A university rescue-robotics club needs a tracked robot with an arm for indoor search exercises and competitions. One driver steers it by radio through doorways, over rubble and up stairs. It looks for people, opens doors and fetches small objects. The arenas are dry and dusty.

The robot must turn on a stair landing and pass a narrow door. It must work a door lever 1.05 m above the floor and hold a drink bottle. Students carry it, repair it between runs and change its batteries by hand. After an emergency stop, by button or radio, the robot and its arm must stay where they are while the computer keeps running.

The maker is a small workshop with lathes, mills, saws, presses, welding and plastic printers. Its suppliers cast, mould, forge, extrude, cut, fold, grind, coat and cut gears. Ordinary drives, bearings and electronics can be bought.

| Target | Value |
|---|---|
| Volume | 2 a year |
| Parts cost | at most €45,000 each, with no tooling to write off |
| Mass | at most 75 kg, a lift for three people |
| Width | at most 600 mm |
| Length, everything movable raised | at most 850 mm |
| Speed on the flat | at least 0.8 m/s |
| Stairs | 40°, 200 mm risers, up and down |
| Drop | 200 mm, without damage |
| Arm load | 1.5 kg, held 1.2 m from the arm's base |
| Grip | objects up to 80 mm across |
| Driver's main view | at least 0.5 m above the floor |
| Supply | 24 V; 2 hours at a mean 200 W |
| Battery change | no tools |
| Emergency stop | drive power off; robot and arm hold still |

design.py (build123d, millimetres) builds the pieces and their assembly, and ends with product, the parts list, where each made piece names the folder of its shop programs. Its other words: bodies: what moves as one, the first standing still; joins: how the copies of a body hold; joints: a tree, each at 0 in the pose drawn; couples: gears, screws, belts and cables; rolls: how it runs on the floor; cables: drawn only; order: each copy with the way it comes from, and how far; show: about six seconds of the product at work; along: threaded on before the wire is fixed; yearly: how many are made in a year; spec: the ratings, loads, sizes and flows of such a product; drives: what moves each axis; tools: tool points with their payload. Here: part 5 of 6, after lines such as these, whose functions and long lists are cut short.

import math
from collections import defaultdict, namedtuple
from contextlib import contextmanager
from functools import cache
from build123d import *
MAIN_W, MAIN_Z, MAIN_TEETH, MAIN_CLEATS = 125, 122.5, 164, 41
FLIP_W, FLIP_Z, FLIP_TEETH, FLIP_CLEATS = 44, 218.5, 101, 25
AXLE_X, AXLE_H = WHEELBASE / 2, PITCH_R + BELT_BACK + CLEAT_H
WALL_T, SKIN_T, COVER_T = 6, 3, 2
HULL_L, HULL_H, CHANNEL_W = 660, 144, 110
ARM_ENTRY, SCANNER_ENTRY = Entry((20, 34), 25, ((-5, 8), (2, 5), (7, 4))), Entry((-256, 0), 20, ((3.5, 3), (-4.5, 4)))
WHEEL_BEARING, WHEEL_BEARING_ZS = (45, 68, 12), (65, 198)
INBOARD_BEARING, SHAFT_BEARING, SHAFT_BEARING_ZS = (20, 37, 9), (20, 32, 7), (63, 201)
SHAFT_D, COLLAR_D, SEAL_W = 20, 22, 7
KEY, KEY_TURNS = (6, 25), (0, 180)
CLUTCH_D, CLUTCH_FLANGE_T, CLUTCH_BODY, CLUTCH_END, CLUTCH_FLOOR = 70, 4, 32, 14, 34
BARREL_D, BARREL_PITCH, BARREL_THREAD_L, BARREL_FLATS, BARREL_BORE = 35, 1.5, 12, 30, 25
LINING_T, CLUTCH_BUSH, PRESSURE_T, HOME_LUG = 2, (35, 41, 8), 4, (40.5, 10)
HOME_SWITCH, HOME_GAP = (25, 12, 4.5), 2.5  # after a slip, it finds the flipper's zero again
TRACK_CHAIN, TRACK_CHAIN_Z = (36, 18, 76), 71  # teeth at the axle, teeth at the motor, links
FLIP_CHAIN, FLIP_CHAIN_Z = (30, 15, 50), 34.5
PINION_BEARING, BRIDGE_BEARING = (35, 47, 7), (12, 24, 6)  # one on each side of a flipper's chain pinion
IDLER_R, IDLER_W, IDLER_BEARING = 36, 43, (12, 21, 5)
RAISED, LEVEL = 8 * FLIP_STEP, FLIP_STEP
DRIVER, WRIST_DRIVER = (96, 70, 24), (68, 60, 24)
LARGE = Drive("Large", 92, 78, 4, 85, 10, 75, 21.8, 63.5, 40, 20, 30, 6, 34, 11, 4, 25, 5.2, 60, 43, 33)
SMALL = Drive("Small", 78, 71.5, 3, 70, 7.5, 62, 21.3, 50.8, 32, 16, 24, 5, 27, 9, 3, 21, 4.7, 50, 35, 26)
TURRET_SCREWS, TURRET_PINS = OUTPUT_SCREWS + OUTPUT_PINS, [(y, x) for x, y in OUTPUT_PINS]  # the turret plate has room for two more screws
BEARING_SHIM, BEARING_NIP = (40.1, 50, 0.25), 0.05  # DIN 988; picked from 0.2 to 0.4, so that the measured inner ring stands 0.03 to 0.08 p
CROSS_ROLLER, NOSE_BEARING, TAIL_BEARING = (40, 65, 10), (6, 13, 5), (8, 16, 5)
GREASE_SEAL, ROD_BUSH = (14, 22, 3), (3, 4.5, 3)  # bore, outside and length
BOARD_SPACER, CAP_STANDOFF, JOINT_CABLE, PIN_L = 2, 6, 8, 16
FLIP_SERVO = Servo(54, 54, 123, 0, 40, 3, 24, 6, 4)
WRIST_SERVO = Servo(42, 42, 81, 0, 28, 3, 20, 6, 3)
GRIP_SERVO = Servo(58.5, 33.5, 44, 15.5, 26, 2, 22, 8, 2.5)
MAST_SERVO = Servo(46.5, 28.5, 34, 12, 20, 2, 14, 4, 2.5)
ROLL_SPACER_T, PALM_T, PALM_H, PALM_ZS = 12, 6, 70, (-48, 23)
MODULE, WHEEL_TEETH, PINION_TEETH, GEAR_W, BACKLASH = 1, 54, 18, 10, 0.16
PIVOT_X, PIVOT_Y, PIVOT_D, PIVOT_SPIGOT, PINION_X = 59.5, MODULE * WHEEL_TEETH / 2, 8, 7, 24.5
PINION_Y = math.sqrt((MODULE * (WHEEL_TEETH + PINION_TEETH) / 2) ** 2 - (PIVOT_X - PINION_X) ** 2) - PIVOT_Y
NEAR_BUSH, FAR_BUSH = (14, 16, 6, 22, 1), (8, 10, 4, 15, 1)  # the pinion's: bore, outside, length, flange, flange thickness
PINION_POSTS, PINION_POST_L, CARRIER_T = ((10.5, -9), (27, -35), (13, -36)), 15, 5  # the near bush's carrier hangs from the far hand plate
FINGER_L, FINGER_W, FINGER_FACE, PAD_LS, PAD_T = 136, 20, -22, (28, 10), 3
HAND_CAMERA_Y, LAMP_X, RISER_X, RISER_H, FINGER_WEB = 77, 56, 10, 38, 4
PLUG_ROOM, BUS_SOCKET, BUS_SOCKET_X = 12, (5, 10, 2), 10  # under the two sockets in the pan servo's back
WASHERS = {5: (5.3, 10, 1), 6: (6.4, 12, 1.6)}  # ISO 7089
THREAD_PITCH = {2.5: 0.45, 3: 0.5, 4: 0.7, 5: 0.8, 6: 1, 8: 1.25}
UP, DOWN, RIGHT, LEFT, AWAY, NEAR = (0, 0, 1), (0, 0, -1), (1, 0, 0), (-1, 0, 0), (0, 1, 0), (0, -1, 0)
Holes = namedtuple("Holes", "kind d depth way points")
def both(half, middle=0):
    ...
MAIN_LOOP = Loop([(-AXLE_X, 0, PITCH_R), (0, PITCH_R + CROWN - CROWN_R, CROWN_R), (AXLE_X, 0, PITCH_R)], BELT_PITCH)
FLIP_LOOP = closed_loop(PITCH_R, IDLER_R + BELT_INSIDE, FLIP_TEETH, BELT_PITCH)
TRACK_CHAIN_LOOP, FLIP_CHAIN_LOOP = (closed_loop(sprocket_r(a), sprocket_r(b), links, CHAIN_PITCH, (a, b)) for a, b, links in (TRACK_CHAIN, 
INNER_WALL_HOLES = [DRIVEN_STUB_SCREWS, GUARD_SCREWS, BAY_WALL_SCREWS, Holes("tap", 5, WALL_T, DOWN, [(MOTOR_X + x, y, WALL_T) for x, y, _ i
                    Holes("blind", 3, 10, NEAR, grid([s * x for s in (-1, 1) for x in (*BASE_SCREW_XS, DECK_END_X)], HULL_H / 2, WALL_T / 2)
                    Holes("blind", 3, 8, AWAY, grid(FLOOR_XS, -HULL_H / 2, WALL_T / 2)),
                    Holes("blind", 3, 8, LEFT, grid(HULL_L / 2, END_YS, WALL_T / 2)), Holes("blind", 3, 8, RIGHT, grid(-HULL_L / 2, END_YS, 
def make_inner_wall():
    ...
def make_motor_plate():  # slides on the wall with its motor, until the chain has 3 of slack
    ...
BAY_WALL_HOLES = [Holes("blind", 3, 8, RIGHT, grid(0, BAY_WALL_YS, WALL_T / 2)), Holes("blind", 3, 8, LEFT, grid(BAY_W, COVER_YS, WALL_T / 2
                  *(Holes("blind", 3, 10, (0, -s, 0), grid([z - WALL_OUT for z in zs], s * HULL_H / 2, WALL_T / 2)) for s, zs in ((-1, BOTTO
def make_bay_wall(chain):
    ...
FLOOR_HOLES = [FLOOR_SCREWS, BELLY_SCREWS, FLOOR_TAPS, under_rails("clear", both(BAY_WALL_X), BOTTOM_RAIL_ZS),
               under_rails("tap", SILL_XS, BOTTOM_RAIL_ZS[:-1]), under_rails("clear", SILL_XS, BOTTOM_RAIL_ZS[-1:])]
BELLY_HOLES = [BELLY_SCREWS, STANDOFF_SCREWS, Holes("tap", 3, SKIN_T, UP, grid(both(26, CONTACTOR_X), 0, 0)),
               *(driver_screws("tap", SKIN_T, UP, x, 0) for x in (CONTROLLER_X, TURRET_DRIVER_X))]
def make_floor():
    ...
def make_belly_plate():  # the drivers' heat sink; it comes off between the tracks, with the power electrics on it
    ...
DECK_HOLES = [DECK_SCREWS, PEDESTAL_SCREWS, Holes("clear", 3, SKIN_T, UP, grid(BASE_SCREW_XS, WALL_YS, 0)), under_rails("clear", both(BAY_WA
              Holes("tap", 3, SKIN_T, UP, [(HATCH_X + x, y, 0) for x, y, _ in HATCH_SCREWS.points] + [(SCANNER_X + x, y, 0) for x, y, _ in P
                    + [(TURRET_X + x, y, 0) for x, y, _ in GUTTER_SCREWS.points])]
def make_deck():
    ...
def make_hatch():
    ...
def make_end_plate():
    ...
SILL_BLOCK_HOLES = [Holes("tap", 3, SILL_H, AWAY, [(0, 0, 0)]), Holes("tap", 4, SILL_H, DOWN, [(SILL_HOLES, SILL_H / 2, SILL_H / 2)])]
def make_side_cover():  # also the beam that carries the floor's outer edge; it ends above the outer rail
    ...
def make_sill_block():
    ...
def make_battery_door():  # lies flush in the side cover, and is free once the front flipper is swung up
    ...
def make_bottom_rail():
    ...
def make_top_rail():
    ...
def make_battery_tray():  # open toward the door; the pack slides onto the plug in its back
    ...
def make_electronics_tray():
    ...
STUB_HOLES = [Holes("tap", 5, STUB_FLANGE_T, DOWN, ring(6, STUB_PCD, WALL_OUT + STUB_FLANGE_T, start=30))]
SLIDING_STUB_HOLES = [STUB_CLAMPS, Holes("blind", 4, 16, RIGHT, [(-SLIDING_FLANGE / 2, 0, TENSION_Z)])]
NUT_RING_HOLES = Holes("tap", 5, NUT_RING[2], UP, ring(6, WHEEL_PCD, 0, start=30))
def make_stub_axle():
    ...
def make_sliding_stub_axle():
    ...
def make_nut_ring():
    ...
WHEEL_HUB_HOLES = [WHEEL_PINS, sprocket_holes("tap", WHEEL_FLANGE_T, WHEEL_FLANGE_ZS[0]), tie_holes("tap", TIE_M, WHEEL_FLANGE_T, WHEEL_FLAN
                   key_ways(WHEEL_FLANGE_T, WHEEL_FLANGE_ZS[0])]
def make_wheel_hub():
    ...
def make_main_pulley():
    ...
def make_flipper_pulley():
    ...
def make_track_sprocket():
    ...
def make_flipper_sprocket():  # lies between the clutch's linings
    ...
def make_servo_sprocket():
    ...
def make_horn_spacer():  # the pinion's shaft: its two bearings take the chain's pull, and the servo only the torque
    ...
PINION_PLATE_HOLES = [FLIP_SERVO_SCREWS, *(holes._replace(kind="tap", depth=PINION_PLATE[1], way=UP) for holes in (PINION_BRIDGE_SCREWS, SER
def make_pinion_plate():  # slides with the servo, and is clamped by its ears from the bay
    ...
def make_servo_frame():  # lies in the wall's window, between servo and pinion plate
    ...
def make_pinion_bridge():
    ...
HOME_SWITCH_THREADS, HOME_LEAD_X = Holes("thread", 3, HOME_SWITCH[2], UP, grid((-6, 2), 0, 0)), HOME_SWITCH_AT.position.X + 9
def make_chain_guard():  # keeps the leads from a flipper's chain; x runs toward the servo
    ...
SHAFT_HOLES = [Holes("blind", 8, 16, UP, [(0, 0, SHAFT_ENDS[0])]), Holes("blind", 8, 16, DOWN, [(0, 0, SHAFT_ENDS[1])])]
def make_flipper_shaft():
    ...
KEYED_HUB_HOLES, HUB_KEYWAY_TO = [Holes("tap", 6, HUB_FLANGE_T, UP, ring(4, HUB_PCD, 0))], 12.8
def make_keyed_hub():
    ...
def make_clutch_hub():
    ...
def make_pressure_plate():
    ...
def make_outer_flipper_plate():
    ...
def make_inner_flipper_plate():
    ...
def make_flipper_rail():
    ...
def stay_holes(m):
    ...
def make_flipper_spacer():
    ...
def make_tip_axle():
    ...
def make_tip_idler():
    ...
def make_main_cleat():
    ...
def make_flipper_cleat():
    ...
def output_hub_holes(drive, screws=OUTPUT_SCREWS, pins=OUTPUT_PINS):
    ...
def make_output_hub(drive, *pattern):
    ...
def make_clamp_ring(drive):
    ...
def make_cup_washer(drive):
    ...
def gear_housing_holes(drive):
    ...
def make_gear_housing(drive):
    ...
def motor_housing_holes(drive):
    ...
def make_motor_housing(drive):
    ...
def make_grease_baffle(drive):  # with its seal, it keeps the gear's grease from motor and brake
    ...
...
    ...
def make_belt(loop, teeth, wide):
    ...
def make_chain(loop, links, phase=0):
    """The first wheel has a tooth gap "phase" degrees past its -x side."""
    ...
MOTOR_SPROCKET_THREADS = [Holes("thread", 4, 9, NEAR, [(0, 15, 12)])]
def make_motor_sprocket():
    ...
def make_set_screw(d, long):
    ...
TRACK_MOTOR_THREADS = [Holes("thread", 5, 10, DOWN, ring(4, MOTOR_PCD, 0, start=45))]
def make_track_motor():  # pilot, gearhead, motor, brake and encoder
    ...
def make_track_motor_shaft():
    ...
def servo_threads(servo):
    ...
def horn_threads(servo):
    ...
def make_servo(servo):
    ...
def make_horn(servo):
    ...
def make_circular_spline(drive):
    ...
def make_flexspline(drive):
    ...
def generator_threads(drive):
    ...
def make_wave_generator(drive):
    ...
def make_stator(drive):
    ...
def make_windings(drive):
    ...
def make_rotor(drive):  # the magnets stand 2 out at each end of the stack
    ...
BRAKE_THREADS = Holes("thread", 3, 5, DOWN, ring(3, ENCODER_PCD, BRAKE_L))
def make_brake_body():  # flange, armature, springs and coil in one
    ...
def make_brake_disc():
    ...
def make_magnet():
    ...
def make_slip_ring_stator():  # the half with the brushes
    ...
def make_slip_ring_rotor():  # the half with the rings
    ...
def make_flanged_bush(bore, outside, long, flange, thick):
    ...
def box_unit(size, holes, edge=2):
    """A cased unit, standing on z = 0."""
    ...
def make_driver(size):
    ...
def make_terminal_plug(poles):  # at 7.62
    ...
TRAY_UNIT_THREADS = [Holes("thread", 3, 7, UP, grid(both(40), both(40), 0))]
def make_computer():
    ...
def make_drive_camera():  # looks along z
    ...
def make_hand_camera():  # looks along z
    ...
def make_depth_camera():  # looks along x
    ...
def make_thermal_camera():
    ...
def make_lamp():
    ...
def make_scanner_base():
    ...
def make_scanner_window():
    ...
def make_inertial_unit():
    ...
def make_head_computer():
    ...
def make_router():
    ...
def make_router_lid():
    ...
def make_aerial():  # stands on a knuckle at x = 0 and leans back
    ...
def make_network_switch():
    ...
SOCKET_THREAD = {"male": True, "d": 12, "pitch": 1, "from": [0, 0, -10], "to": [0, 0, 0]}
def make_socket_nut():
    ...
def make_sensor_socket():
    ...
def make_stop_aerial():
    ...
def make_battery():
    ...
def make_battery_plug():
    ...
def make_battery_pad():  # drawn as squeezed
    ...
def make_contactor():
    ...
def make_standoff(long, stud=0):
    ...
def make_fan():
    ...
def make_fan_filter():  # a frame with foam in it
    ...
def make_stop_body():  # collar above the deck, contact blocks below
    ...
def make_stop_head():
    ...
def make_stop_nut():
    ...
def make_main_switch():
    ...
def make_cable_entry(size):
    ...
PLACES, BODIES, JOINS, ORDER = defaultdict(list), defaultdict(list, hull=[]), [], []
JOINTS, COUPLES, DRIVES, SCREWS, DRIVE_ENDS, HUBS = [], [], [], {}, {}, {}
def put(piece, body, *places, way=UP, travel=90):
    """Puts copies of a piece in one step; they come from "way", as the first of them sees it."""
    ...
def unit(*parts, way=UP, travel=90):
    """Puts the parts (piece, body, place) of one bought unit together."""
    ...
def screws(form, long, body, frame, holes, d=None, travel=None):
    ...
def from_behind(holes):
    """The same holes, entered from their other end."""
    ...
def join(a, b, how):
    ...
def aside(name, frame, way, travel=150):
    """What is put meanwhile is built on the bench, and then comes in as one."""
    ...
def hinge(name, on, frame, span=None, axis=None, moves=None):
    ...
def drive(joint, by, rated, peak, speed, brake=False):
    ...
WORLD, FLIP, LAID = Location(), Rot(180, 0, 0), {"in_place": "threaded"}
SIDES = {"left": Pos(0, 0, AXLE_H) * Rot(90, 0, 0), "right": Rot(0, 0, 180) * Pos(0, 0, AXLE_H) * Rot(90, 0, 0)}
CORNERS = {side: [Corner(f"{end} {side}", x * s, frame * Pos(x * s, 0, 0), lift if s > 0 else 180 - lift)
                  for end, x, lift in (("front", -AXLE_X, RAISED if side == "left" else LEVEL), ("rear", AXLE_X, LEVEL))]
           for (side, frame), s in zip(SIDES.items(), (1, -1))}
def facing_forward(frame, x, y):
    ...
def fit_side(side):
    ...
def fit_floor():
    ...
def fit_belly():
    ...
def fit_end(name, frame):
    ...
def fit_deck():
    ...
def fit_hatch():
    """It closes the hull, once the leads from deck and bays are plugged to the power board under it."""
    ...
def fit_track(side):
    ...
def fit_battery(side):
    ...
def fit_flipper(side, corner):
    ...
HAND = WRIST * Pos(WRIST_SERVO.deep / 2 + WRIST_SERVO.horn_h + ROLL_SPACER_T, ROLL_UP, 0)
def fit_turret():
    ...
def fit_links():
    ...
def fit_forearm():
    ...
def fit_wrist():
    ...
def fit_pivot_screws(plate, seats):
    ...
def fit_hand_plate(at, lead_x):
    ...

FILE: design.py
def fit_hand():
    palm, near, far = HAND * Plane((0, 0, 0), x_dir=DOWN, z_dir=RIGHT).location, HAND * Pos(0, 0, PALM_ZS[0] - SKIN_T), HAND * Pos(0, 0, PALM_ZS[1])
    with aside("palm", palm, UP):
        plate = put("Palm", "hand", palm)
        join(put("Lead bush", "hand", palm * Pos(PALM_PORT.points[0])), plate, "glue")
    screws("Sunk", 25, "hand", palm, PALM_SCREWS)
    put("Camera holder", "hand", HAND, way=AWAY)
    screws("Button", 12, "hand", HAND, HOLDER_SCREWS)
    put("Hand camera", "hand", facing_forward(HAND, HOLDER_WALL[1], HAND_CAMERA_Y))
    screws("Button", 8, "hand", HAND, HAND_CAMERA_SCREWS)
    axle, gears = HAND * Pos(PINION_X, PINION_Y, 0), Pos(0, 0, (FINGER_W + GEAR_W) / 2)
    servo = axle * Pos(0, 0, PALM_ZS[0] + GRIP_SERVO.deep)
    toward = math.degrees(math.atan2(PINION_Y + PIVOT_Y, PINION_X - PIVOT_X))
    mesh = Rot(0, 0, toward + 180 + ((toward - FIRST_TOOTH) * WHEEL_TEETH + 180) / PINION_TEETH)
    wheels = {}
    with aside("gripper", HAND, DOWN):
        fit_hand_plate(near, LAMP_X)
        put("Lamp", "hand", near * Pos(LAMP_X, 0, 0) * FLIP)
        screws("Button", 8, "hand", near, LAMP_SCREWS)
        hinge("gripper pinion", "hand", servo)
        motor = unit(("Gripper servo", "hand", servo * Rot(0, 0, -90)), ("Gripper servo horn", "gripper pinion", servo * mesh))
        screws("Cap", 8, "hand", near, GRIP_SERVO_SCREWS)
        put("Drive disc", "gripper pinion", axle * Pos(0, 0, GRIP_HORN_Z) * mesh)
        screws("Button", 8, "gripper pinion", axle * Pos(0, 0, GRIP_HORN_Z) * mesh, DRIVE_DISC_SCREWS)
        with aside("pinion carrier", HAND, UP):
            carrier = put("Pinion carrier", "hand", HAND * Pos(0, 0, CARRIER_Z))
            join(put("Near pinion bush", "hand", axle * Pos(0, 0, CARRIER_Z + CARRIER_T + NEAR_BUSH[4]) * FLIP, way=DOWN), carrier, "press")
            put("Carrier post", "hand", *(HAND * Pos(x, y, CARRIER_Z + CARRIER_T) for x, y in PINION_POSTS))
            screws("Button", 10, "hand", HAND * Pos(0, 0, CARRIER_Z), CARRIER_SCREWS)
            pinion = put("Gripper pinion", "gripper pinion", axle * mesh)
        put("Pivot pin", "hand", *(HAND * Pos(PIVOT_X, y, 0) for y in both(PIVOT_Y)))
        fit_pivot_screws(near, from_behind(PIVOT_SEATS))
        for body, y, turn in (("lower finger", -PIVOT_Y, FLIP), ("upper finger", PIVOT_Y, WORLD)):
            pivot = HAND * Pos(PIVOT_X, y, 0)
            with aside(body, HAND, UP):
                finger = put("Finger", body, pivot * turn)
                for name, at in zip(("Finger pad", "Tip pad", "Tip pad"), PAD_PLACES):
                    join(put(name, body, pivot * turn * at), finger, "glue")
                wheels[body] = put("Finger wheel", body, pivot * gears)
                screws("Button", 16, body, pivot * gears, FINGER_WHEEL_SCREWS)
                join(put("Finger bush", body, pivot * Pos(0, 0, -FINGER_W / 2 - BUSH[4]), way=DOWN), finger, "press")
                join(put("Finger bush", body, pivot * Pos(0, 0, FINGER_W / 2 + GEAR_W + BUSH[4]) * FLIP, way=DOWN), wheels[body], "press")
            put("Finger shim", "hand", pivot * Pos(0, 0, PALM_ZS[1] - 1.8))
    screws("Button", 10, "hand", near, from_behind(HAND_PLATE_SCREWS))
    with aside("jaw camera", HAND, UP):
        plate = fit_hand_plate(far, JAW_LEAD_X)
        join(put("Far pinion bush", "hand", axle * Pos(0, 0, PALM_ZS[1] - FAR_BUSH[4]), way=DOWN), plate, "press")
        put("Drive camera", "hand", far * Plane((JAW_CAMERA_X - 12, 0, SKIN_T + 16), x_dir=AWAY, z_dir=RIGHT).location)
        screws("Button", 8, "hand", far, JAW_CAMERA_SCREWS)
    screws("Button", 10, "hand", far, HAND_PLATE_SCREWS)
    screws("Button", 8, "hand", far, POST_TOP_SCREWS)
    fit_pivot_screws(far, PIVOT_SEATS)
    hinge("gripper", "hand", HAND * Pos(PIVOT_X, -PIVOT_Y, 0) * FLIP, (-0.9, 22), moves="lower finger")
    hinge("upper finger", "hand", HAND * Pos(PIVOT_X, PIVOT_Y, 0))
    COUPLES.append({"follows": "upper finger", "drive": "gripper", "ratio": 1, "between": [wheels["upper finger"], wheels["lower finger"]]})
    COUPLES.append({"follows": "gripper pinion", "drive": "gripper", "ratio": WHEEL_TEETH / PINION_TEETH, "between": [pinion, wheels["lower finger"]]})
    drive("gripper", motor, 6, 30, 60)


def lay_out():
    for side, frame in SIDES.items():
        with aside(f"{side} side", frame, UP, 260):
            fit_side(side)
    fit_floor()
    for name, turn in (("nose", 180), ("tail", 0)):
        fit_end(name, Rot(0, 0, turn) * Plane((HULL_L / 2, 0, AXLE_H), x_dir=AWAY, z_dir=RIGHT).location)
    fit_deck()
    fit_belly()
    fit_hatch()
    for side in SIDES:
        fit_track(side)
        fit_battery(side)
        for corner in CORNERS[side]:
            fit_flipper(side, corner)
    fit_turret()
    fit_links()
    fit_forearm()
    fit_wrist()
    fit_hand()


lay_out()


def copies(name, shape):
    return [at * shape for at in PLACES[name]]


def screw_copies(name):
    return copies(name, make_screw(*SCREWS[name]))


if __name__ == "__main__":
    assembly = Compound(children=[
        *copies("Inner wall", make_inner_wall()),  # Inner wall
        *copies("Bay wall", make_bay_wall(chain=True)),  # Bay wall
        *copies("Floor", make_floor()),  # Floor
        *copies("Deck", make_deck()),  # Deck
        *copies("Hatch", make_hatch()),  # Hatch
        *copies("End plate", make_end_plate()),  # End plate
        *copies("Side cover", make_side_cover()),  # Side cover
        *copies("Bottom rail", make_bottom_rail()),  # Bottom rail
        *copies("Top rail", make_top_rail()),  # Top rail
        *copies("Battery tray", make_battery_tray()),  # Battery tray
        *copies("Electronics tray", make_electronics_tray()),  # Electronics tray
        *copies("Stub axle", make_stub_axle()),  # Stub axle
        *copies("Wheel hub", make_wheel_hub()),  # Wheel hub
        *copies("Main pulley", make_main_pulley()),  # Main pulley
        *copies("Flipper pulley", make_flipper_pulley()),  # Flipper pulley
        *copies("Track sprocket", make_track_sprocket()),  # Track sprocket
        *copies("Flipper sprocket", make_flipper_sprocket()),  # Flipper sprocket
        *copies("Servo sprocket", make_servo_sprocket()),  # Servo sprocket
        *copies("Horn spacer", make_horn_spacer()),  # Horn spacer
        *copies("Flipper shaft", make_flipper_shaft()),  # Flipper shaft
        *copies("Keyed hub", make_keyed_hub()),  # Keyed hub
        *copies("Outer flipper plate", make_outer_flipper_plate()),  # Outer flipper plate
        *copies("Inner flipper plate", make_inner_flipper_plate()),  # Inner flipper plate
        *copies("Flipper rail", make_flipper_rail()),  # Flipper rail
        *copies("Flipper spacer", make_flipper_spacer()),  # Flipper spacer
        *copies("Tip axle", make_tip_axle()),  # Tip axle
        *copies("Tip idler", make_tip_idler()),  # Tip idler
        *copies("Main cleat", make_main_cleat()),  # Main cleat
        *copies("Flipper cleat", make_flipper_cleat()),  # Flipper cleat
        *copies("Large output hub", make_output_hub(LARGE)),  # Large output hub
        *copies("Large clamp ring", make_clamp_ring(LARGE)),  # Large clamp ring
        *copies("Large cup washer", make_cup_washer(LARGE)),  # Large cup washer
        *copies("Large gear housing", make_gear_housing(LARGE)),  # Large gear housing
        *copies("Large motor housing", make_motor_housing(LARGE)),  # Large motor housing
        *copies("Large rotor shaft", make_rotor_shaft(LARGE)),  # Large rotor shaft
        *copies("Large encoder rod", make_encoder_rod(LARGE)),  # Large encoder rod
        *copies("Large end cap", make_end_cap(LARGE, skirted=True)),  # Large end cap
        *copies("Small output hub", make_output_hub(SMALL)),  # Small output hub
        *copies("Small clamp ring", make_clamp_ring(SMALL)),  # Small clamp ring
        *copies("Small cup washer", make_cup_washer(SMALL)),  # Small cup washer
        *copies("Small gear housing", make_gear_housing(SMALL)),  # Small gear housing
        *copies("Small motor housing", make_motor_housing(SMALL)),  # Small motor housing
        *copies("Small rotor shaft", make_rotor_shaft(SMALL)),  # Small rotor shaft
        *copies("Small encoder rod", make_encoder_rod(SMALL)),  # Small encoder rod
        *copies("Small end cap", make_end_cap(SMALL)),  # Small end cap
        *copies("Encoder board", make_encoder_board()),  # Encoder board
        *copies("Power board", make_power_board()),  # Power board
        *copies("Head board", make_head_board()),  # Head board
        *copies("Status board", make_status_board()),  # Status board
        *copies("Pedestal", make_pedestal()),  # Pedestal
        *copies("Turret plate", make_turret_plate()),  # Turret plate
        *copies("Shoulder bracket", make_shoulder_bracket()),  # Shoulder bracket
        *copies("Shoulder web", make_shoulder_web()),  # Shoulder web
        *copies("Router shelf", make_router_shelf()),  # Router shelf
        *copies("Upper arm tube", make_upper_arm_tube()),  # Upper arm tube
        *copies("Middle tube", make_middle_tube()),  # Middle tube
        *copies("Forearm tube", make_forearm_tube()),  # Forearm tube
        *copies("Root plate", make_root_plate()),  # Root plate
        *copies("Nut plate", make_nut_plate()),  # Nut plate
        *copies("Elbow bracket", make_elbow_bracket()),  # Elbow bracket
        *copies("Forearm bracket", make_elbow_bracket()),  # Forearm bracket
        *copies("Blade", make_blade()),  # Blade
        *copies("Cable clamp", make_cable_clamp()),  # Cable clamp
        *copies("Upper arm cover", make_upper_arm_cover()),  # Upper arm cover
        *copies("Middle cover", make_middle_cover()),  # Middle cover
        *copies("Forearm cover", make_forearm_cover()),  # Forearm cover
        *copies("Camera holder", make_camera_holder()),  # Camera holder
        *copies("Camera riser", make_camera_riser()),  # Camera riser
        *copies("Sensor head", make_sensor_head()),  # Sensor head
        *copies("Scanner post", make_scanner_post()),  # Scanner post
        *copies("Servo plug", make_servo_plug()),  # Servo plug
        *copies("Fork bridge", make_fork_bridge()),  # Fork bridge
        *copies("Horn cheek", make_horn_cheek()),  # Horn cheek
        *copies("Bearing cheek", make_bearing_cheek()),  # Bearing cheek
        *copies("Idler hub", make_idler_hub()),  # Idler hub
        *copies("Wrist saddle", make_wrist_saddle()),  # Wrist saddle
        *copies("Roll spacer", make_roll_spacer()),  # Roll spacer
        *copies("Palm", make_palm()),  # Palm
        *copies("Hand plate", make_hand_plate()),  # Hand plate
        *copies("Pivot pin", make_pivot_pin()),  # Pivot pin
        *copies("Finger", make_finger()),  # Finger
        *copies("Finger pad", make_finger_pad(PAD_LS[0])),  # Finger pad
        *copies("Finger wheel", make_finger_wheel()),  # Finger wheel
        *copies("Gripper pinion", make_gripper_pinion()),  # Gripper pinion
        *copies("Mast post", make_mast_post()),  # Mast post
        *copies("Mast cap", make_mast_cap()),  # Mast cap
        *copies("Pan plate", make_pan_plate()),  # Pan plate
        *copies("Tube end", make_tube_end()),  # Tube end
        *copies("Large grease baffle", make_grease_baffle(LARGE)),  # Large grease baffle
        *copies("Small grease baffle", make_grease_baffle(SMALL)),  # Small grease baffle
        *copies("Magnet cup", make_magnet_cup()),  # Magnet cup
        *copies("Closed bay wall", make_bay_wall(chain=False)),  # Closed bay wall
        *copies("Belly plate", make_belly_plate()),  # Belly plate
        *copies("Battery door", make_battery_door()),  # Battery door
        *copies("Pinion plate", make_pinion_plate()),  # Pinion plate
        *copies("Pinion bridge", make_pinion_bridge()),  # Pinion bridge
        *copies("Chain guard", make_chain_guard()),  # Chain guard
        *copies("Cable tray", make_cable_tray()),  # Cable tray
        *copies("Turret clamp", make_turret_clamp()),  # Turret clamp
        *copies("Tip pad", make_finger_pad(PAD_LS[1])),  # Tip pad
        *copies("Sliding stub axle", make_sliding_stub_axle()),  # Sliding stub axle
        *copies("Nut ring", make_nut_ring()),  # Nut ring
        *copies("Motor plate", make_motor_plate()),  # Motor plate
        *copies("Servo frame", make_servo_frame()),  # Servo frame
        *copies("Sill block", make_sill_block()),  # Sill block
        *copies("Clutch hub", make_clutch_hub()),  # Clutch hub
        *copies("Pressure plate", make_pressure_plate()),  # Pressure plate
        *copies("Pedestal base", make_pedestal_base()),  # Pedestal base
        *copies("Turret output hub", make_output_hub(LARGE, TURRET_SCREWS, TURRET_PINS)),  # Turret output hub
        *copies("Turret end cap", make_end_cap(LARGE)),  # Turret end cap
        *copies("Drive disc", make_drive_disc()),  # Drive disc
        *copies("Pinion carrier", make_pinion_carrier()),  # Pinion carrier
        *copies("Shaft bearing inner ring", make_inner_ring(*SHAFT_BEARING)),  # Shaft bearing inner ring
        *copies("Shaft bearing outer ring", make_outer_ring(*SHAFT_BEARING)),  # Shaft bearing outer ring
        *copies("Inboard bearing inner ring", make_inner_ring(*INBOARD_BEARING)),  # Inboard bearing inner ring
        *copies("Inboard bearing outer ring", make_outer_ring(*INBOARD_BEARING)),  # Inboard bearing outer ring
        *copies("Pinion bearing inner ring", make_inner_ring(*PINION_BEARING)),  # Pinion bearing inner ring
        *copies("Pinion bearing outer ring", make_outer_ring(*PINION_BEARING)),  # Pinion bearing outer ring
        *copies("Bridge bearing inner ring", make_inner_ring(*BRIDGE_BEARING)),  # Bridge bearing inner ring
        *copies("Bridge bearing outer ring", make_outer_ring(*BRIDGE_BEARING)),  # Bridge bearing outer ring
        *copies("Idler bearing inner ring", make_inner_ring(*IDLER_BEARING)),  # Idler bearing inner ring
        *copies("Idler bearing outer ring", make_outer_ring(*IDLER_BEARING)),  # Idler bearing outer ring
        *copies("Nose bearing inner ring", make_inner_ring(*NOSE_BEARING)),  # Nose bearing inner ring
        *copies("Nose bearing outer ring", make_outer_ring(*NOSE_BEARING)),  # Nose bearing outer ring
        *copies("Tail bearing inner ring", make_inner_ring(*TAIL_BEARING)),  # Tail bearing inner ring
        *copies("Tail bearing outer ring", make_outer_ring(*TAIL_BEARING)),  # Tail bearing outer ring
        *copies("Wheel bearing inner ring", make_inner_ring(*WHEEL_BEARING)),  # Wheel bearing inner ring
        *copies("Wheel bearing outer ring", make_outer_ring(*WHEEL_BEARING)),  # Wheel bearing outer ring
        *copies("Crossed roller bearing inner ring", make_cross_roller_ring(outer=False)),  # Crossed roller bearing inner ring
        *copies("Crossed roller bearing outer ring", make_cross_roller_ring(outer=True)),  # Crossed roller bearing outer ring
        *copies("Shaft seal", make_lip_seal(COLLAR_D, SHAFT_BEARING[1], SEAL_W)),  # Shaft seal
        *copies("Shaft key", make_key(*KEY)),  # Shaft key
        *copies("End washer", make_sleeve(8.4, 24, 2)),  # End washer
        *copies("Wheel circlip", make_circlip()),  # Wheel circlip
        *copies("Distance ring", make_sleeve(12.1, 14.8, 2)),  # Distance ring
        *copies("Main belt", make_belt(MAIN_LOOP, MAIN_TEETH, MAIN_W)),  # Main belt
        *copies("Flipper belt", make_belt(FLIP_LOOP, FLIP_TEETH, FLIP_W)),  # Flipper belt
        *copies("Track chain", make_chain(TRACK_CHAIN_LOOP, TRACK_CHAIN[2])),  # Track chain
        *copies("Flipper chain", make_chain(FLIP_CHAIN_LOOP, FLIP_CHAIN[2], LEVEL)),  # Flipper chain
        *copies("Raised flipper chain", make_chain(FLIP_CHAIN_LOOP, FLIP_CHAIN[2], RAISED)),  # Raised flipper chain
        *copies("Motor sprocket", make_motor_sprocket()),  # Motor sprocket
        *copies("Set screw M4x8", make_set_screw(4, 8)),  # Set screw M4x8
        *copies("Set screw M3x5", make_set_screw(3, 5)),  # Set screw M3x5
        *copies("Track motor", make_track_motor()),  # Track motor
        *copies("Track motor shaft", make_track_motor_shaft()),  # Track motor shaft
        *copies("Flipper servo", make_servo(FLIP_SERVO)),  # Flipper servo
        *copies("Flipper servo horn", make_horn(FLIP_SERVO)),  # Flipper servo horn
        *copies("Wrist servo", make_servo(WRIST_SERVO)),  # Wrist servo
        *copies("Wrist servo horn", make_horn(WRIST_SERVO)),  # Wrist servo horn
        *copies("Gripper servo", make_servo(GRIP_SERVO)),  # Gripper servo
        *copies("Gripper servo horn", make_horn(GRIP_SERVO)),  # Gripper servo horn
        *copies("Mast servo", make_servo(MAST_SERVO)),  # Mast servo
        *copies("Mast servo horn", make_horn(MAST_SERVO)),  # Mast servo horn
        *copies("Large circular spline", make_circular_spline(LARGE)),  # Large circular spline
        *copies("Large flexspline", make_flexspline(LARGE)),  # Large flexspline
        *copies("Large wave generator", make_wave_generator(LARGE)),  # Large wave generator
        *copies("Large stator", make_stator(LARGE)),  # Large stator
        *copies("Large windings", make_windings(LARGE)),  # Large windings
        *copies("Large rotor", make_rotor(LARGE)),  # Large rotor
        *copies("Large rotor key", make_key(LARGE.key, 10)),  # Large rotor key
        *copies("Small circular spline", make_circular_spline(SMALL)),  # Small circular spline
        *copies("Small flexspline", make_flexspline(SMALL)),  # Small flexspline
        *copies("Small wave generator", make_wave_generator(SMALL)),  # Small wave generator
        *copies("Small stator", make_stator(SMALL)),  # Small stator
        *copies("Small windings", make_windings(SMALL)),  # Small windings
        *copies("Small rotor", make_rotor(SMALL)),  # Small rotor
        *copies("Small rotor key", make_key(SMALL.key, 10)),  # Small rotor key
        *copies("Encoder magnet", make_magnet()),  # Encoder magnet
        *copies("Joint brake", make_brake_body()),  # Joint brake
        *copies("Joint brake disc", make_brake_disc()),  # Joint brake disc
        *copies("Grease seal", make_lip_seal(*GREASE_SEAL)),  # Grease seal
        *copies("Board spacer", make_sleeve(3.2, 6, BOARD_SPACER)),  # Board spacer
        *copies("Cap standoff", make_standoff(CAP_STANDOFF, stud=6)),  # Cap standoff
        *copies("Spring pin 3x16", make_spring_pin(3, 16)),  # Spring pin 3x16
        *copies("Spring pin 3x24", make_spring_pin(3, 24)),  # Spring pin 3x24
        *copies("Spring pin 4x16", make_spring_pin(4, 16)),  # Spring pin 4x16
        *copies("Spring pin 6x16", make_spring_pin(6, 16)),  # Spring pin 6x16
        *copies("Slip ring stator", make_slip_ring_stator()),  # Slip ring stator
        *copies("Slip ring rotor", make_slip_ring_rotor()),  # Slip ring rotor
        *copies("Finger bush", make_flanged_bush(*BUSH)),  # Finger bush
        *copies("Finger shim", make_sleeve(8.1, 14, 1.5)),  # Finger shim
        *copies("Joint driver", make_driver(DRIVER)),  # Joint driver
        *copies("Joint driver plug", make_terminal_plug(8)),  # Joint driver plug
        *copies("Track controller", make_driver(DRIVER)),  # Track controller
        *copies("Track controller plug", make_terminal_plug(8)),  # Track controller plug
        *copies("Wrist controller", make_driver(WRIST_DRIVER)),  # Wrist controller
        *copies("Wrist controller plug", make_terminal_plug(7)),  # Wrist controller plug
        *copies("Computer", make_computer()),  # Computer
        *copies("Stop receiver", box_unit((92, 92, 24), TRAY_UNIT_THREADS)),  # Stop receiver
        *copies("Battery", make_battery()),  # Battery
        *copies("Battery pad", make_battery_pad()),  # Battery pad
        *copies("Battery plug", make_battery_plug()),  # Battery plug
        *copies("Door insert", make_insert()),  # Door insert
        *copies("Thumb screw", make_thumb_screw()),  # Thumb screw
        *copies("Tension screw", make_tension_screw()),  # Tension screw
        *copies("Fan filter", make_fan_filter()),  # Fan filter
        *copies("Charge socket", make_sensor_socket()),  # Charge socket
        *copies("Head computer", make_head_computer()),  # Head computer
        *copies("Contactor", make_contactor()),  # Contactor
        *copies("Board standoff", make_standoff(10)),  # Board standoff
        *copies("Fan", make_fan()),  # Fan
        *copies("Stop button body", make_stop_body()),  # Stop button body
        *copies("Stop button head", make_stop_head()),  # Stop button head
        *copies("Stop button nut", make_stop_nut()),  # Stop button nut
        *copies("Main switch", make_main_switch()),  # Main switch
        *copies("Arm cable entry", make_cable_entry(ARM_ENTRY)),  # Arm cable entry
        *copies("Scanner cable entry", make_cable_entry(SCANNER_ENTRY)),  # Scanner cable entry
        *copies("Grommet", make_grommet()),  # Grommet
        *copies("Grommet edging", make_edging()),  # Grommet edging
        *copies("Lead bush", make_sleeve(5.2, 6, PALM_T)),  # Lead bush
        *copies("Plate bush", make_sleeve(2.7, 4, SKIN_T)),  # Plate bush
        *copies("Cable tie", make_cable_tie()),  # Cable tie
        *copies("Rivet nut", make_rivet_nut()),  # Rivet nut
        *copies("Rod bush", make_sleeve(ROD_BUSH[0] + 0.04, ROD_BUSH[1] + 0.03, ROD_BUSH[2])),  # Rod bush
        *copies("Pivot washer", make_sleeve(4.3, 9, 0.8)),  # Pivot washer
        *copies("Drive camera", make_drive_camera()),  # Drive camera
        *copies("Hand camera", make_hand_camera()),  # Hand camera
        *copies("Depth camera", make_depth_camera()),  # Depth camera
        *copies("Thermal camera", make_thermal_camera()),  # Thermal camera
        *copies("Lamp", make_lamp()),  # Lamp
        *copies("Scanner base", make_scanner_base()),  # Scanner base
        *copies("Scanner window", make_scanner_window()),  # Scanner window
        *copies("Inertial unit", make_inertial_unit()),  # Inertial unit
        *copies("Router", make_router()),  # Router
        *copies("Router lid", make_router_lid()),  # Router lid
        *copies("Aerial", make_aerial()),  # Aerial
        *copies("Network switch", make_network_switch()),  # Network switch
        *copies("Sensor socket", make_sensor_socket()),  # Sensor socket
        *copies("Socket nut", make_socket_nut()),  # Socket nut
        *copies("Clutch lining", make_sleeve(CLUTCH_BUSH[1] + 0.4, CLUTCH_D, LINING_T)),  # Clutch lining
        *copies("Clutch bush", make_sleeve(CLUTCH_BUSH[0] + 0.06, *CLUTCH_BUSH[1:])),  # Clutch bush
        *copies("Clutch spring", make_disc_spring()),  # Clutch spring
        *copies("Clutch nut", make_clutch_nut()),  # Clutch nut
        *copies("Home switch", box_unit(HOME_SWITCH, [HOME_SWITCH_THREADS], 1)),  # Home switch
        *copies("Washer M5", make_sleeve(*WASHERS[5])),  # Washer M5
        *copies("Washer M6", make_sleeve(*WASHERS[6])),  # Washer M6
        *copies("Bearing shim", make_sleeve(*BEARING_SHIM)),  # Bearing shim
        *copies("Near pinion bush", make_flanged_bush(*NEAR_BUSH)),  # Near pinion bush
        *copies("Far pinion bush", make_flanged_bush(*FAR_BUSH)),  # Far pinion bush
        *copies("Carrier post", make_standoff(PINION_POST_L)),  # Carrier post
        *copies("Servo spacer", make_sleeve(2.7, 5, PLUG_ROOM)),  # Servo spacer
        *copies("Stop aerial", make_stop_aerial()),  # Stop aerial
        *copies("Spring pin 6x14", make_spring_pin(6, 14)),  # Spring pin 6x14
        *copies("Spring pin 6x24", make_spring_pin(6, 24)),  # Spring pin 6x24
        *screw_copies("Button screw M2.5x8"),  # Button screw M2.5x8
        *screw_copies("Button screw M3x5"),  # Button screw M3x5
        *screw_copies("Button screw M3x6"),  # Button screw M3x6
        *screw_copies("Button screw M3x8"),  # Button screw M3x8
        *screw_copies("Button screw M3x10"),  # Button screw M3x10
        *screw_copies("Button screw M3x12"),  # Button screw M3x12
        *screw_copies("Button screw M3x16"),  # Button screw M3x16
        *screw_copies("Button screw M3x20"),  # Button screw M3x20
        *screw_copies("Button screw M3x25"),  # Button screw M3x25
        *screw_copies("Button screw M3x30"),  # Button screw M3x30
        *screw_copies("Button screw M4x8"),  # Button screw M4x8
        *screw_copies("Button screw M4x10"),  # Button screw M4x10
        *screw_copies("Button screw M4x12"),  # Button screw M4x12
        *screw_copies("Button screw M4x14"),  # Button screw M4x14
        *screw_copies("Button screw M4x16"),  # Button screw M4x16
        *screw_copies("Button screw M4x20"),  # Button screw M4x20
        *screw_copies("Button screw M5x12"),  # Button screw M5x12
        *screw_copies("Button screw M5x14"),  # Button screw M5x14
        *screw_copies("Button screw M5x16"),  # Button screw M5x16
        *screw_copies("Button screw M5x22"),  # Button screw M5x22
        *screw_copies("Button screw M5x30"),  # Button screw M5x30
        *screw_copies("Button screw M6x12"),  # Button screw M6x12
        *screw_copies("Button screw M8x16"),  # Button screw M8x16
        *screw_copies("Cap screw M2.5x8"),  # Cap screw M2.5x8
        *screw_copies("Cap screw M2.5x12"),  # Cap screw M2.5x12
        *screw_copies("Cap screw M2.5x20"),  # Cap screw M2.5x20
        *screw_copies("Cap screw M3x16"),  # Cap screw M3x16
        *screw_copies("Cap screw M3x20"),  # Cap screw M3x20
        *screw_copies("Cap screw M3x25"),  # Cap screw M3x25
        *screw_copies("Cap screw M4x25"),  # Cap screw M4x25
        *screw_copies("Cap screw M5x14"),  # Cap screw M5x14
        *screw_copies("Cap screw M5x20"),  # Cap screw M5x20
        *screw_copies("Cap screw M6x14"),  # Cap screw M6x14
        *screw_copies("Cap screw M6x20"),  # Cap screw M6x20
        *screw_copies("Cap screw M6x130"),  # Cap screw M6x130
        *screw_copies("Sunk screw M3x8"),  # Sunk screw M3x8
        *screw_copies("Sunk screw M3x12"),  # Sunk screw M3x12
        *screw_copies("Sunk screw M3x14"),  # Sunk screw M3x14
        *screw_copies("Sunk screw M3x20"),  # Sunk screw M3x20
        *screw_copies("Sunk screw M3x25"),  # Sunk screw M3x25
        *screw_copies("Sunk screw M4x12"),  # Sunk screw M4x12
        *screw_copies("Sunk screw M4x16"),  # Sunk screw M4x16
        *screw_copies("Sunk screw M4x20"),  # Sunk screw M4x20
        *screw_copies("Tapping screw 2.9x6.5"),  # Tapping screw 2.9x6.5
        *screw_copies("Tapping screw 2.9x9.5"),  # Tapping screw 2.9x9.5
        *screw_copies("Tapping screw 2.9x13"),  # Tapping screw 2.9x13
        *screw_copies("Tapping screw 2.9x16"),  # Tapping screw 2.9x16
    ])

ALU, ALU_5052, ALU_6063, ALU_7075, NYLON = "aluminium 6061-T6", "aluminium 5052-H32", "aluminium 6063-T6", "aluminium 7075-T6", "PA12"

TPU = "TPU"  # belts and cleats are of one plastic, and are welded
C45, CHROMOLY, STAINLESS, STAINLESS_SHEET = "steel C45", "alloy steel 42CrMo4", "stainless steel 303", "stainless steel 304"
BLACK_ALU, GREY_ALU, PLATE_ALU, BARE_ALU, BLACK_STEEL = "#18181a anodised", "#66686a anodised", "#8f8674 anodised", "aluminium", "blackened steel"
BLACK_PLASTIC, GREY_RUBBER, DARK_RUBBER = "black plastic", "#646862 rubber", "#3a3c3a rubber"
TRACK_MOTOR = "brushless gear motor 24 V 350 W, 0.6 N m at 5600 rpm, planetary gearhead 52 mm 26 to 1, with encoder and spring-applied brake"
FLIP_SERVO_NAME = "servo actuator 54 x 54 x 126, 24 V 200 W, cycloidal 500 to 1, 44.7 N m, multi-turn absolute encoder with backup cell, switch input"
WRIST_SERVO_NAME = "servo actuator 42 x 42 x 84, 24 V 20 W, cycloidal 300 to 1, 5.1 N m, absolute encoder"
GRIP_SERVO_NAME, MAST_SERVO_NAME = "bus servo 12 V, 10.6 N m at stall, absolute encoder", "bus servo 12 V, 4.1 N m at stall, absolute encoder"
LARGE_REDUCER, SMALL_REDUCER = "strain wave reducer, high-torque cup component set 25, 160 to 1, 87 N m", "strain wave reducer, high-torque cup component set 20, 160 to 1, 52 N m"
LARGE_MOTOR, SMALL_MOTOR = "frameless torque motor 60 x 18, bore 33, 0.87 N m, Hall sensors", "frameless torque motor 50 x 18, bore 26, 0.54 N m, Hall sensors"
JOINT_BRAKE = "flat spring-applied holding brake 52 x 14, 1 N m, 24 V 6 W, bore 8 with flat"
JOINT_DRIVER = "two-axis brushless servo drive 24 V, 10 A, 20 A peak, safe torque off, brake outputs, fused loop-through, CAN and Ethernet"
TRACK_CONTROLLER = "two-channel brushless motor controller 24 V, 30 A, 60 A peak, safe torque off, brake outputs, CAN"
WRIST_CONTROLLER = "servo bus controller 24 V 10 A, with 12 V 5 A and 5 V 3 A outputs"
SLIP_RING, STOP_BUTTON = "pancake slip ring in two halves, bore 28, 78 across, 12 ways 2 A", "emergency stop button 22 mm, 34 mm head, twist release, 2 NC"
SCANNER, RADIO = "laser scanner 5 V 2.5 W", "5 GHz radio router 24 V 8 W with two aerials and a looped supply terminal"
STOP_THREAD = {"male": True, "d": 22, "pitch": 1.5, "from": [0, 0, -14], "to": [0, 0, 0]}
BARREL_THREAD = {"male": True, "d": BARREL_D, "pitch": BARREL_PITCH, "from": [0, 0, CLUTCH_END], "to": [0, 0, CLUTCH_END + BARREL_THREAD_L]}
STANDOFF_THREADS = [{"male": male, "d": 3, "pitch": 0.5, "from": [0, 0, start], "to": [0, 0, end]} for male, start, end in ((True, -6, 0), (False, 1.5, CAP_STANDOFF))]
SCREW_STANDARDS = {"Cap": "ISO4762 M", "Button": "ISO7380 M", "Sunk": "ISO10642 M", "Tapping": "TAPPING "}


def threads_of(patterns):
    found = [{"male": False, "d": holes.d, "pitch": THREAD_PITCH[holes.d], "from": list(p), "to": list(Vector(p) + Vector(holes.way) * holes.depth)}
             for holes in patterns if holes.kind in ("tap", "blind", "thread") for p in holes.points]
    return {"threads": found} if found else {}


def made(folder, material, finish, *holes):
    return {"folder": folder, "material": material, "finish": finish, **threads_of(holes)}


def bought(name, material, finish, grams, *holes, **words):
    return {"bought": name, "material": material, "finish": finish, "grams": grams, **threads_of(holes), **words}


def spring_pin(d, long):
    return bought(f"slotted spring pin ISO 8752 {d} x {long}, heavy duty", "spring steel", BLACK_STEEL, round(0.0038 * d * d * long, 1))


PIECES = {
    "Inner wall": made("inner_wall", ALU, BLACK_ALU, *INNER_WALL_HOLES),
    "Bay wall": made("bay_wall", ALU, BLACK_ALU, *BAY_WALL_HOLES),
    "Floor": made("floor", ALU, BLACK_ALU, *FLOOR_HOLES),
    "Deck": made("deck", ALU, BLACK_ALU, *DECK_HOLES),
    "Hatch": made("hatch", ALU, BLACK_ALU),
    "End plate": made("end_plate", ALU_5052, BLACK_ALU),
    "Side cover": made("side_cover", ALU, BLACK_ALU),
    "Bottom rail": made("bottom_rail", "HDPE", BLACK_PLASTIC),
    "Top rail": made("top_rail", "HDPE", BLACK_PLASTIC),
    "Battery tray": made("battery_tray", NYLON, BLACK_PLASTIC),
    "Electronics tray": made("electronics_tray", ALU_5052, BARE_ALU),
    "Stub axle": made("stub_axle", ALU_7075, BARE_ALU, *STUB_HOLES),
    "Wheel hub": made("wheel_hub", ALU, BARE_ALU, *WHEEL_HUB_HOLES),
    "Main pulley": made("main_pulley", NYLON, BLACK_PLASTIC),
    "Flipper pulley": made("flipper_pulley", NYLON, BLACK_PLASTIC),
    "Track sprocket": made("track_sprocket", C45, BLACK_STEEL),
    "Flipper sprocket": made("flipper_sprocket", C45, BLACK_STEEL),
    "Servo sprocket": made("servo_sprocket", C45, BLACK_STEEL),
    "Horn spacer": made("horn_spacer", ALU_7075, BARE_ALU),
    "Flipper shaft": made("flipper_shaft", CHROMOLY, BLACK_STEEL, *SHAFT_HOLES),
    "Keyed hub": made("keyed_hub", ALU_7075, BARE_ALU, *KEYED_HUB_HOLES),
    "Outer flipper plate": made("outer_flipper_plate", ALU, PLATE_ALU),
    "Inner flipper plate": made("inner_flipper_plate", ALU, PLATE_ALU),
    "Flipper rail": made("flipper_rail", NYLON, "#e2c99c plastic"),
    "Flipper spacer": made("flipper_spacer", ALU, BARE_ALU, *stay_holes(4)),
    "Tip axle": made("tip_axle", STAINLESS, "stainless steel", *stay_holes(5)),
    "Tip idler": made("tip_idler", "acetal (POM)", BLACK_PLASTIC),
    "Main cleat": made("main_cleat", TPU, GREY_RUBBER),
    "Flipper cleat": made("flipper_cleat", TPU, GREY_RUBBER),
    "Large output hub": made("large_output_hub", ALU_7075, BARE_ALU, *output_hub_holes(LARGE)),
    "Large clamp ring": made("large_clamp_ring", STAINLESS_SHEET, "stainless steel"),
    "Large cup washer": made("large_cup_washer", STAINLESS_SHEET, "stainless steel"),
    "Large gear housing": made("large_gear_housing", ALU, BARE_ALU, *gear_housing_holes(LARGE)),
    "Large motor housing": made("large_motor_housing", ALU, "#6b5540 anodised", *motor_housing_holes(LARGE)),
    "Large rotor shaft": made("large_rotor_shaft", C45, "steel"),
    "Large encoder rod": made("large_encoder_rod", STAINLESS, "stainless steel"),
    "Large end cap": made("large_end_cap", NYLON, "#d23c64 plastic"),
    "Small output hub": made("small_output_hub", ALU_7075, BARE_ALU, *output_hub_holes(SMALL)),
    "Small clamp ring": made("small_clamp_ring", STAINLESS_SHEET, "stainless steel"),
    "Small cup washer": made("small_cup_washer", STAINLESS_SHEET, "stainless steel"),
    "Small gear housing": made("small_gear_housing", ALU, BLACK_ALU, *gear_housing_holes(SMALL)),
    "Small motor housing": made("small_motor_housing", ALU, BLACK_ALU, *motor_housing_holes(SMALL)),
    "Small rotor shaft": made("small_rotor_shaft", C45, "steel"),
    "Small encoder rod": made("small_encoder_rod", STAINLESS, "stainless steel"),
    "Small end cap": made("small_end_cap", NYLON, "light grey plastic"),
    "Encoder board": made("encoder_board", "FR4", "#1f7a48 plastic"),
    "Power board": made("power_board", "FR4", "#1f7a48 plastic"),
    "Head board": made("head_board", "FR4", "#1f7a48 plastic"),
    "Status board": made("status_board", "FR4", "#1c2fd0 plastic"),
    "Pedestal": made("pedestal", ALU, BLACK_ALU, *PEDESTAL_HOLES),
    "Turret plate": made("turret_plate", ALU, GREY_ALU),
    "Shoulder bracket": made("shoulder_bracket", ALU, GREY_ALU, *SHOULDER_BRACKET_HOLES),
    "Shoulder web": made("shoulder_web", ALU, GREY_ALU, *WEB_HOLES),
    "Router shelf": made("router_shelf", ALU, GREY_ALU),
    "Upper arm tube": made("upper_arm_tube", ALU_6063, BARE_ALU),
    "Middle tube": made("middle_tube", ALU_6063, BARE_ALU),
    "Forearm tube": made("forearm_tube", ALU_6063, BLACK_ALU),
    "Root plate": made("root_plate", ALU, BARE_ALU),
    "Nut plate": made("nut_plate", ALU_7075, BARE_ALU, *NUT_PLATE_HOLES),
    "Elbow bracket": made("elbow_bracket", ALU, BARE_ALU),
    "Forearm bracket": made("forearm_bracket", ALU, BLACK_ALU),
    "Blade": made("blade", ALU_7075, BARE_ALU, *BLADE_HOLES),
    "Cable clamp": made("cable_clamp", NYLON, BLACK_PLASTIC),
    "Upper arm cover": made("upper_arm_cover", NYLON, BLACK_PLASTIC),
    "Middle cover": made("middle_cover", NYLON, BLACK_PLASTIC),
    "Forearm cover": made("forearm_cover", NYLON, BLACK_PLASTIC),
    "Camera holder": made("camera_holder", NYLON, BLACK_PLASTIC),
    "Camera riser": made("camera_riser", NYLON, BLACK_PLASTIC),
    "Sensor head": made("sensor_head", NYLON, BLACK_PLASTIC),
    "Scanner post": made("scanner_post", NYLON, BLACK_PLASTIC),
    "Servo plug": made("servo_plug", ALU, BARE_ALU, *PLUG_HOLES),
    "Fork bridge": made("fork_bridge", ALU, BLACK_ALU, *BRIDGE_HOLES),
    "Horn cheek": made("horn_cheek", ALU, BLACK_ALU),
    "Bearing cheek": made("bearing_cheek", ALU, BLACK_ALU),
    "Idler hub": made("idler_hub", ALU, BARE_ALU),
    "Wrist saddle": made("wrist_saddle", ALU, BLACK_ALU),
    "Roll spacer": made("roll_spacer", ALU, BARE_ALU),
    "Palm": made("palm", ALU, BLACK_ALU, *PALM_HOLES),
    "Hand plate": made("hand_plate", ALU, BLACK_ALU),
    "Pivot pin": made("pivot_pin", CHROMOLY, BLACK_STEEL, *PIVOT_PIN_HOLES),
    "Finger": made("finger", ALU, "#3c4648 anodised", *FINGER_HOLES),
    "Finger pad": made("finger_pad", "rubber NR", "black rubber"),
    "Finger wheel": made("finger_wheel", ALU_7075, "#4a4f52 anodised"),
    "Gripper pinion": made("gripper_pinion", CHROMOLY, BLACK_STEEL),
    "Mast post": made("mast_post", ALU_6063, BARE_ALU, *MAST_HOLES),
    "Mast cap": made("mast_cap", ALU, BARE_ALU),
    "Pan plate": made("pan_plate", ALU, BARE_ALU),
    "Tube end": made("tube_end", NYLON, BLACK_PLASTIC),
    "Large grease baffle": made("large_grease_baffle", ALU, BARE_ALU),
    "Small grease baffle": made("small_grease_baffle", ALU, BARE_ALU),
    "Magnet cup": made("magnet_cup", ALU, BARE_ALU),
    "Closed bay wall": made("closed_bay_wall", ALU, BLACK_ALU, *BAY_WALL_HOLES),
    "Belly plate": made("belly_plate", ALU, BLACK_ALU, *BELLY_HOLES),
    "Battery door": made("battery_door", ALU, BLACK_ALU),
    "Pinion plate": made("pinion_plate", ALU, BARE_ALU, *PINION_PLATE_HOLES),
    "Pinion bridge": made("pinion_bridge", ALU, BARE_ALU),
    "Chain guard": made("chain_guard", NYLON, BLACK_PLASTIC),
    "Cable tray": made("cable_tray", NYLON, BLACK_PLASTIC),
    "Turret clamp": made("turret_clamp", NYLON, BLACK_PLASTIC),
    "Tip pad": made("tip_pad", "rubber NR", "black rubber"),
    "Sliding stub axle": made("sliding_stub_axle", ALU_7075, BARE_ALU, *SLIDING_STUB_HOLES),
    "Nut ring": made("nut_ring", ALU_7075, BARE_ALU, NUT_RING_HOLES),
    "Motor plate": made("motor_plate", ALU, BARE_ALU),
    "Servo frame": made("servo_frame", ALU, BARE_ALU),
    "Sill block": made("sill_block", ALU, BARE_ALU, *SILL_BLOCK_HOLES),
    "Clutch hub": {**made("clutch_hub", C45, BLACK_STEEL), "threads": [BARREL_THREAD]},
    "Pressure plate": made("pressure_plate", C45, BLACK_STEEL),
    "Pedestal base": made("pedestal_base", ALU, BLACK_ALU),
    "Turret output hub": made("turret_output_hub", ALU_7075, BARE_ALU, *output_hub_holes(LARGE, TURRET_SCREWS, TURRET_PINS)),
    "Turret end cap": made("turret_end_cap", NYLON, BLACK_PLASTIC),
    "Drive disc": made("drive_disc", C45, BLACK_STEEL),
    "Pinion carrier": made("pinion_carrier", ALU, BARE_ALU),
    "Shaft bearing inner ring": {"bought": "BEARING 6804"},
    "Shaft bearing outer ring": {"bought": "BEARING 6804"},
    "Inboard bearing inner ring": bought("sealed ball bearing 6904, 20 x 37 x 9", "bearing steel", "steel", 13),
    "Inboard bearing outer ring": bought("sealed ball bearing 6904, 20 x 37 x 9", "bearing steel", "steel", 24),
    "Pinion bearing inner ring": bought("sealed ball bearing 6807, 35 x 47 x 7", "bearing steel", "steel", 10),
    "Pinion bearing outer ring": bought("sealed ball bearing 6807, 35 x 47 x 7", "bearing steel", "steel", 19),
    "Bridge bearing inner ring": {"bought": "BEARING 6901"},
    "Bridge bearing outer ring": {"bought": "BEARING 6901"},
    "Idler bearing inner ring": {"bought": "BEARING 6801"},
    "Idler bearing outer ring": {"bought": "BEARING 6801"},
    "Nose bearing inner ring": {"bought": "BEARING 686"},
    "Nose bearing outer ring": {"bought": "BEARING 686"},
    "Tail bearing inner ring": {"bought": "BEARING 688"},
    "Tail bearing outer ring": {"bought": "BEARING 688"},
    "Wheel bearing inner ring": bought("sealed ball bearing 6909, 45 x 68 x 12", "bearing steel", "steel", 45),
    "Wheel bearing outer ring": bought("sealed ball bearing 6909, 45 x 68 x 12", "bearing steel", "steel", 85),
    "Crossed roller bearing inner ring": bought("crossed roller bearing 40 x 65 x 10, sealed, split outer ring, 10.6 kN", "bearing steel", "steel", 67),
    "Crossed roller bearing outer ring": bought("crossed roller bearing 40 x 65 x 10, sealed, split outer ring, 10.6 kN", "bearing steel", "steel", 93),
    "Shaft seal": bought("rotary shaft seal 22 x 32 x 7, type A, nbr", "rubber", "black rubber", 6),
    "Shaft key": bought("parallel key DIN6885 A 6 x 6 x 25, steel C45", C45, "steel", 6.7),
    "End washer": bought("large washer ISO7093 M8", "steel", "zinc steel", 6),
    "Wheel circlip": bought("shaft circlip DIN 471 45 x 1.75, groove 42.5 x 1.85", "spring steel", BLACK_STEEL, 7.5, flexible=True),
    "Distance ring": bought("distance ring 12 x 15 x 2", "steel", "steel", 1),
    "Main belt": bought("timing belt T10 with notched guide rib 10 x 8 and pin joint, 125 wide, 1640 long", TPU, DARK_RUBBER, 1090, flexible=True),
    "Flipper belt": bought("timing belt T10 with notched guide rib 10 x 8 and pin joint, 44 wide, 1010 long", TPU, DARK_RUBBER, 285, flexible=True),
    "Track chain": bought("roller chain 06B-1, a loop of 75 links and a connecting link", "steel", "steel", 296),
    "Flipper chain": bought("roller chain 06B-1, a loop of 49 links and a connecting link", "steel", "steel", 195),
    "Raised flipper chain": bought("roller chain 06B-1, a loop of 49 links and a connecting link", "steel", "steel", 195),
    "Motor sprocket": bought("sprocket 06B-1, 18 teeth, bore 12, keyway 4", C45, "steel", 145, *MOTOR_SPROCKET_THREADS),
    "Set screw M4x8": {"bought": "ISO4026 M4x8"},
    "Set screw M3x5": {"bought": "ISO4026 M3x5"},
    "Track motor": bought(TRACK_MOTOR, "steel", "black paint", 2050, *TRACK_MOTOR_THREADS),
    "Track motor shaft": bought(TRACK_MOTOR, "steel", "steel", 55),
    "Flipper servo": bought(FLIP_SERVO_NAME, "aluminium", BLACK_ALU, 790, *servo_threads(FLIP_SERVO)),
    "Flipper servo horn": bought(FLIP_SERVO_NAME, "aluminium", BARE_ALU, 65, *horn_threads(FLIP_SERVO)),
    "Wrist servo": bought(WRIST_SERVO_NAME, "aluminium", BLACK_ALU, 315, *servo_threads(WRIST_SERVO)),
    "Wrist servo horn": bought(WRIST_SERVO_NAME, "aluminium", BARE_ALU, 25, *horn_threads(WRIST_SERVO)),
    "Gripper servo": bought(GRIP_SERVO_NAME, "aluminium", BLACK_ALU, 158, *servo_threads(GRIP_SERVO)),
    "Gripper servo horn": bought(GRIP_SERVO_NAME, "aluminium", BARE_ALU, 7, *horn_threads(GRIP_SERVO)),
    "Mast servo": bought(MAST_SERVO_NAME, "aluminium", BLACK_ALU, 76, *servo_threads(MAST_SERVO)),
    "Mast servo horn": bought(MAST_SERVO_NAME, "aluminium", BARE_ALU, 6, *horn_threads(MAST_SERVO)),
    "Large circular spline": bought(LARGE_REDUCER, "cast iron", "grey steel", 210),
    "Large flexspline": bought(LARGE_REDUCER, "alloy steel", "steel", 84),
    "Large wave generator": bought(LARGE_REDUCER, "bearing steel", "steel", 126, *generator_threads(LARGE)),
    "Large stator": bought(LARGE_MOTOR, "laminated silicon steel", "steel", 122),
    "Large windings": bought(LARGE_MOTOR, "copper, potted", "copper", 62),
    "Large rotor": bought(LARGE_MOTOR, "steel ring with neodymium magnets", "nickel", 84),
    "Large rotor key": bought("parallel key DIN6885 A 4 x 4 x 10, steel C45", C45, "steel", 1.16),
    "Small circular spline": bought(SMALL_REDUCER, "cast iron", "grey steel", 130),
    "Small flexspline": bought(SMALL_REDUCER, "alloy steel", "steel", 56),
    "Small wave generator": bought(SMALL_REDUCER, "bearing steel", "steel", 84, *generator_threads(SMALL)),
    "Small stator": bought(SMALL_MOTOR, "laminated silicon steel", "steel", 89),
    "Small windings": bought(SMALL_MOTOR, "copper, potted", "copper", 49),
    "Small rotor": bought(SMALL_MOTOR, "steel ring with neodymium magnets", "nickel", 60),
    "Small rotor key": bought("parallel key DIN6885 A 3 x 3 x 10, steel C45", C45, "steel", 0.66),
    "Encoder magnet": bought("disc magnet 6 x 2.5, magnetised across", "neodymium", "nickel", 0.53),
    "Joint brake": bought(JOINT_BRAKE, "steel", "zinc steel", 150, BRAKE_THREADS),
    "Joint brake disc": bought(JOINT_BRAKE, "steel with friction linings", "grey steel", 12),
    "Grease seal": bought("rotary shaft seal 14 x 22 x 3, single lip, nbr", "rubber", "black rubber", 1.2),
    "Board spacer": bought("round spacer M3 x 2, bore 3.2, outside 6, nylon", "pa6", "white plastic", 0.05),
    "Cap standoff": bought("male-female hexagon standoff M3 x 6 + 6, 5.5 across flats, brass", "brass", "brass", 1.4, threads=STANDOFF_THREADS),
    "Spring pin 3x16": spring_pin(3, 16),
    "Spring pin 3x24": spring_pin(3, 24),
    "Spring pin 4x16": spring_pin(4, 16),
    "Spring pin 6x16": spring_pin(6, 16),
    "Slip ring stator": bought(SLIP_RING, "FR4", BLACK_PLASTIC, 26),
    "Slip ring rotor": bought(SLIP_RING, "FR4", BLACK_PLASTIC, 28),
    "Finger bush": bought("flanged plain bush 8 x 10 x 12, flange 15, plastic", "acetal", "grey plastic", 0.6),
    "Finger shim": bought("shim ring 8 x 14 x 1.5", "steel", "steel", 1.2),
    "Joint driver": bought(JOINT_DRIVER, "aluminium", "#b4b9b4 paint", 190),
    "Joint driver plug": bought(JOINT_DRIVER, "pa6", "#3f8f55 plastic", 15),
    "Track controller": bought(TRACK_CONTROLLER, "aluminium", "#b4b9b4 paint", 230),
    "Track controller plug": bought(TRACK_CONTROLLER, "pa6", "#3f8f55 plastic", 15),
    "Wrist controller": bought(WRIST_CONTROLLER, "aluminium", "#b4b9b4 paint", 110),
    "Wrist controller plug": bought(WRIST_CONTROLLER, "pa6", "#3f8f55 plastic", 15),
    "Computer": bought("mini computer 24 V 45 W", "aluminium", BLACK_ALU, 480, *TRAY_UNIT_THREADS),
    "Stop receiver": bought("radio stop receiver 868 MHz with aerial socket, 24 V, relay 5 A", "abs", "yellow plastic", 130, *TRAY_UNIT_THREADS),
    "Battery": bought("lithium battery pack 24 V 12 Ah 40 A, for parallel use: its protection board limits the charging current; fuse, pull strap and XT60 socket", "lithium cells", "blue plastic", 1850),
    "Battery pad": bought("self-adhesive foam pad 80 x 40 x 3", "foam", "black rubber", 1),
    "Battery plug": bought("panel plug XT60E-M", "pa6", "yellow plastic", 7),
    "Door insert": {"bought": "INSERT M3x4"},
    "Thumb screw": bought("knurled thumb screw M3 x 6, low, head 12 x 2.5", "steel", BLACK_STEEL, 2.4, threads=STANDOFF_THREADS[:1]),
    "Tension screw": {"bought": "ISO4017 M4x25"},
    "Fan filter": bought("fan filter 50 x 50 x 3, frame with foam", "abs", BLACK_PLASTIC, 3),
    "Charge socket": bought("panel socket M12 with cap, power coded, 12 A", "pa6", BLACK_PLASTIC, 9, threads=[SOCKET_THREAD]),
    "Head computer": bought("single-board computer 40 x 40, 5 V 3 W, with Ethernet, two USB hosts and a serial port on a pin header", "FR4", "#1f7a48 plastic", 22),
    "Contactor": bought("contactor 24 V coil, 100 A DC, with a linked auxiliary contact", "pa6", BLACK_PLASTIC, 160),
    "Board standoff": bought("hexagon standoff M3 x 10, female-female, 5.5 across flats, brass", "brass", "brass", 1.7, Holes("thread", 3, 10, UP, [(0, 0, 0)])),
    "Fan": bought("axial fan 50 x 50 x 15, 24 V 1.5 W, 21 m3/h", "pbt", BLACK_PLASTIC, 31),
    "Stop button body": bought(STOP_BUTTON, "pa6", "#f0a020 plastic", 42, threads=[STOP_THREAD]),
    "Stop button head": bought(STOP_BUTTON, "pa6", "red plastic", 9),
    "Stop button nut": bought("panel nut M22 x 1.5", "pa6", "grey plastic", 4, threads=[{**STOP_THREAD, "male": False, "from": [0, 0, 0], "to": [0, 0, 6]}]),
    "Main switch": bought("snap-in rocker circuit breaker 32 V DC 50 A", "pa6", "#d2d6d8 plastic", 70),
    "Arm cable entry": bought("snap-in cable entry for a 25 mm hole, 3 mm panel, seals and grips cables of 8, 5 and 4", "pa6", BLACK_PLASTIC, 3),
    "Scanner cable entry": bought("snap-in cable entry for a 20 mm hole, 3 mm panel, seals and grips cables of 3 and 4", "pa6", BLACK_PLASTIC, 2),
    "Grommet edging": bought("rubber grommet edging, U section for a 6 mm panel, cut to length", "rubber", "black rubber", 3, flexible=True),
    "Grommet": bought("rubber grommet for a 12 mm hole, 12 x 8, 2 mm panel", "rubber", "black rubber", 0.95, flexible=True),
    "Lead bush": bought("insulating sleeve 6 x 5.2 x 6, nylon", "pa6", "white plastic", 0.05),
    "Plate bush": bought("insulating sleeve 4 x 2.7 x 3, nylon", "pa6", "white plastic", 0.02),
    "Cable tie": bought("cable tie 2.5 x 100, nylon, 80 N", "pa66", BLACK_PLASTIC, 0.3, flexible=True),
    "Rivet nut": bought("blind rivet nut M3, flat head, sheet 0.5-2, steel", "zinc steel", "zinc steel", 0.9, RIVET_NUT_THREAD, set=True),
    "Rod bush": bought("wrapped composite bush 3 x 4.5 x 3", "mild steel strip with sintered bronze and PTFE lining", "tin-plated steel", 0.2),
    "Pivot washer": {"bought": "ISO7089 M4"},
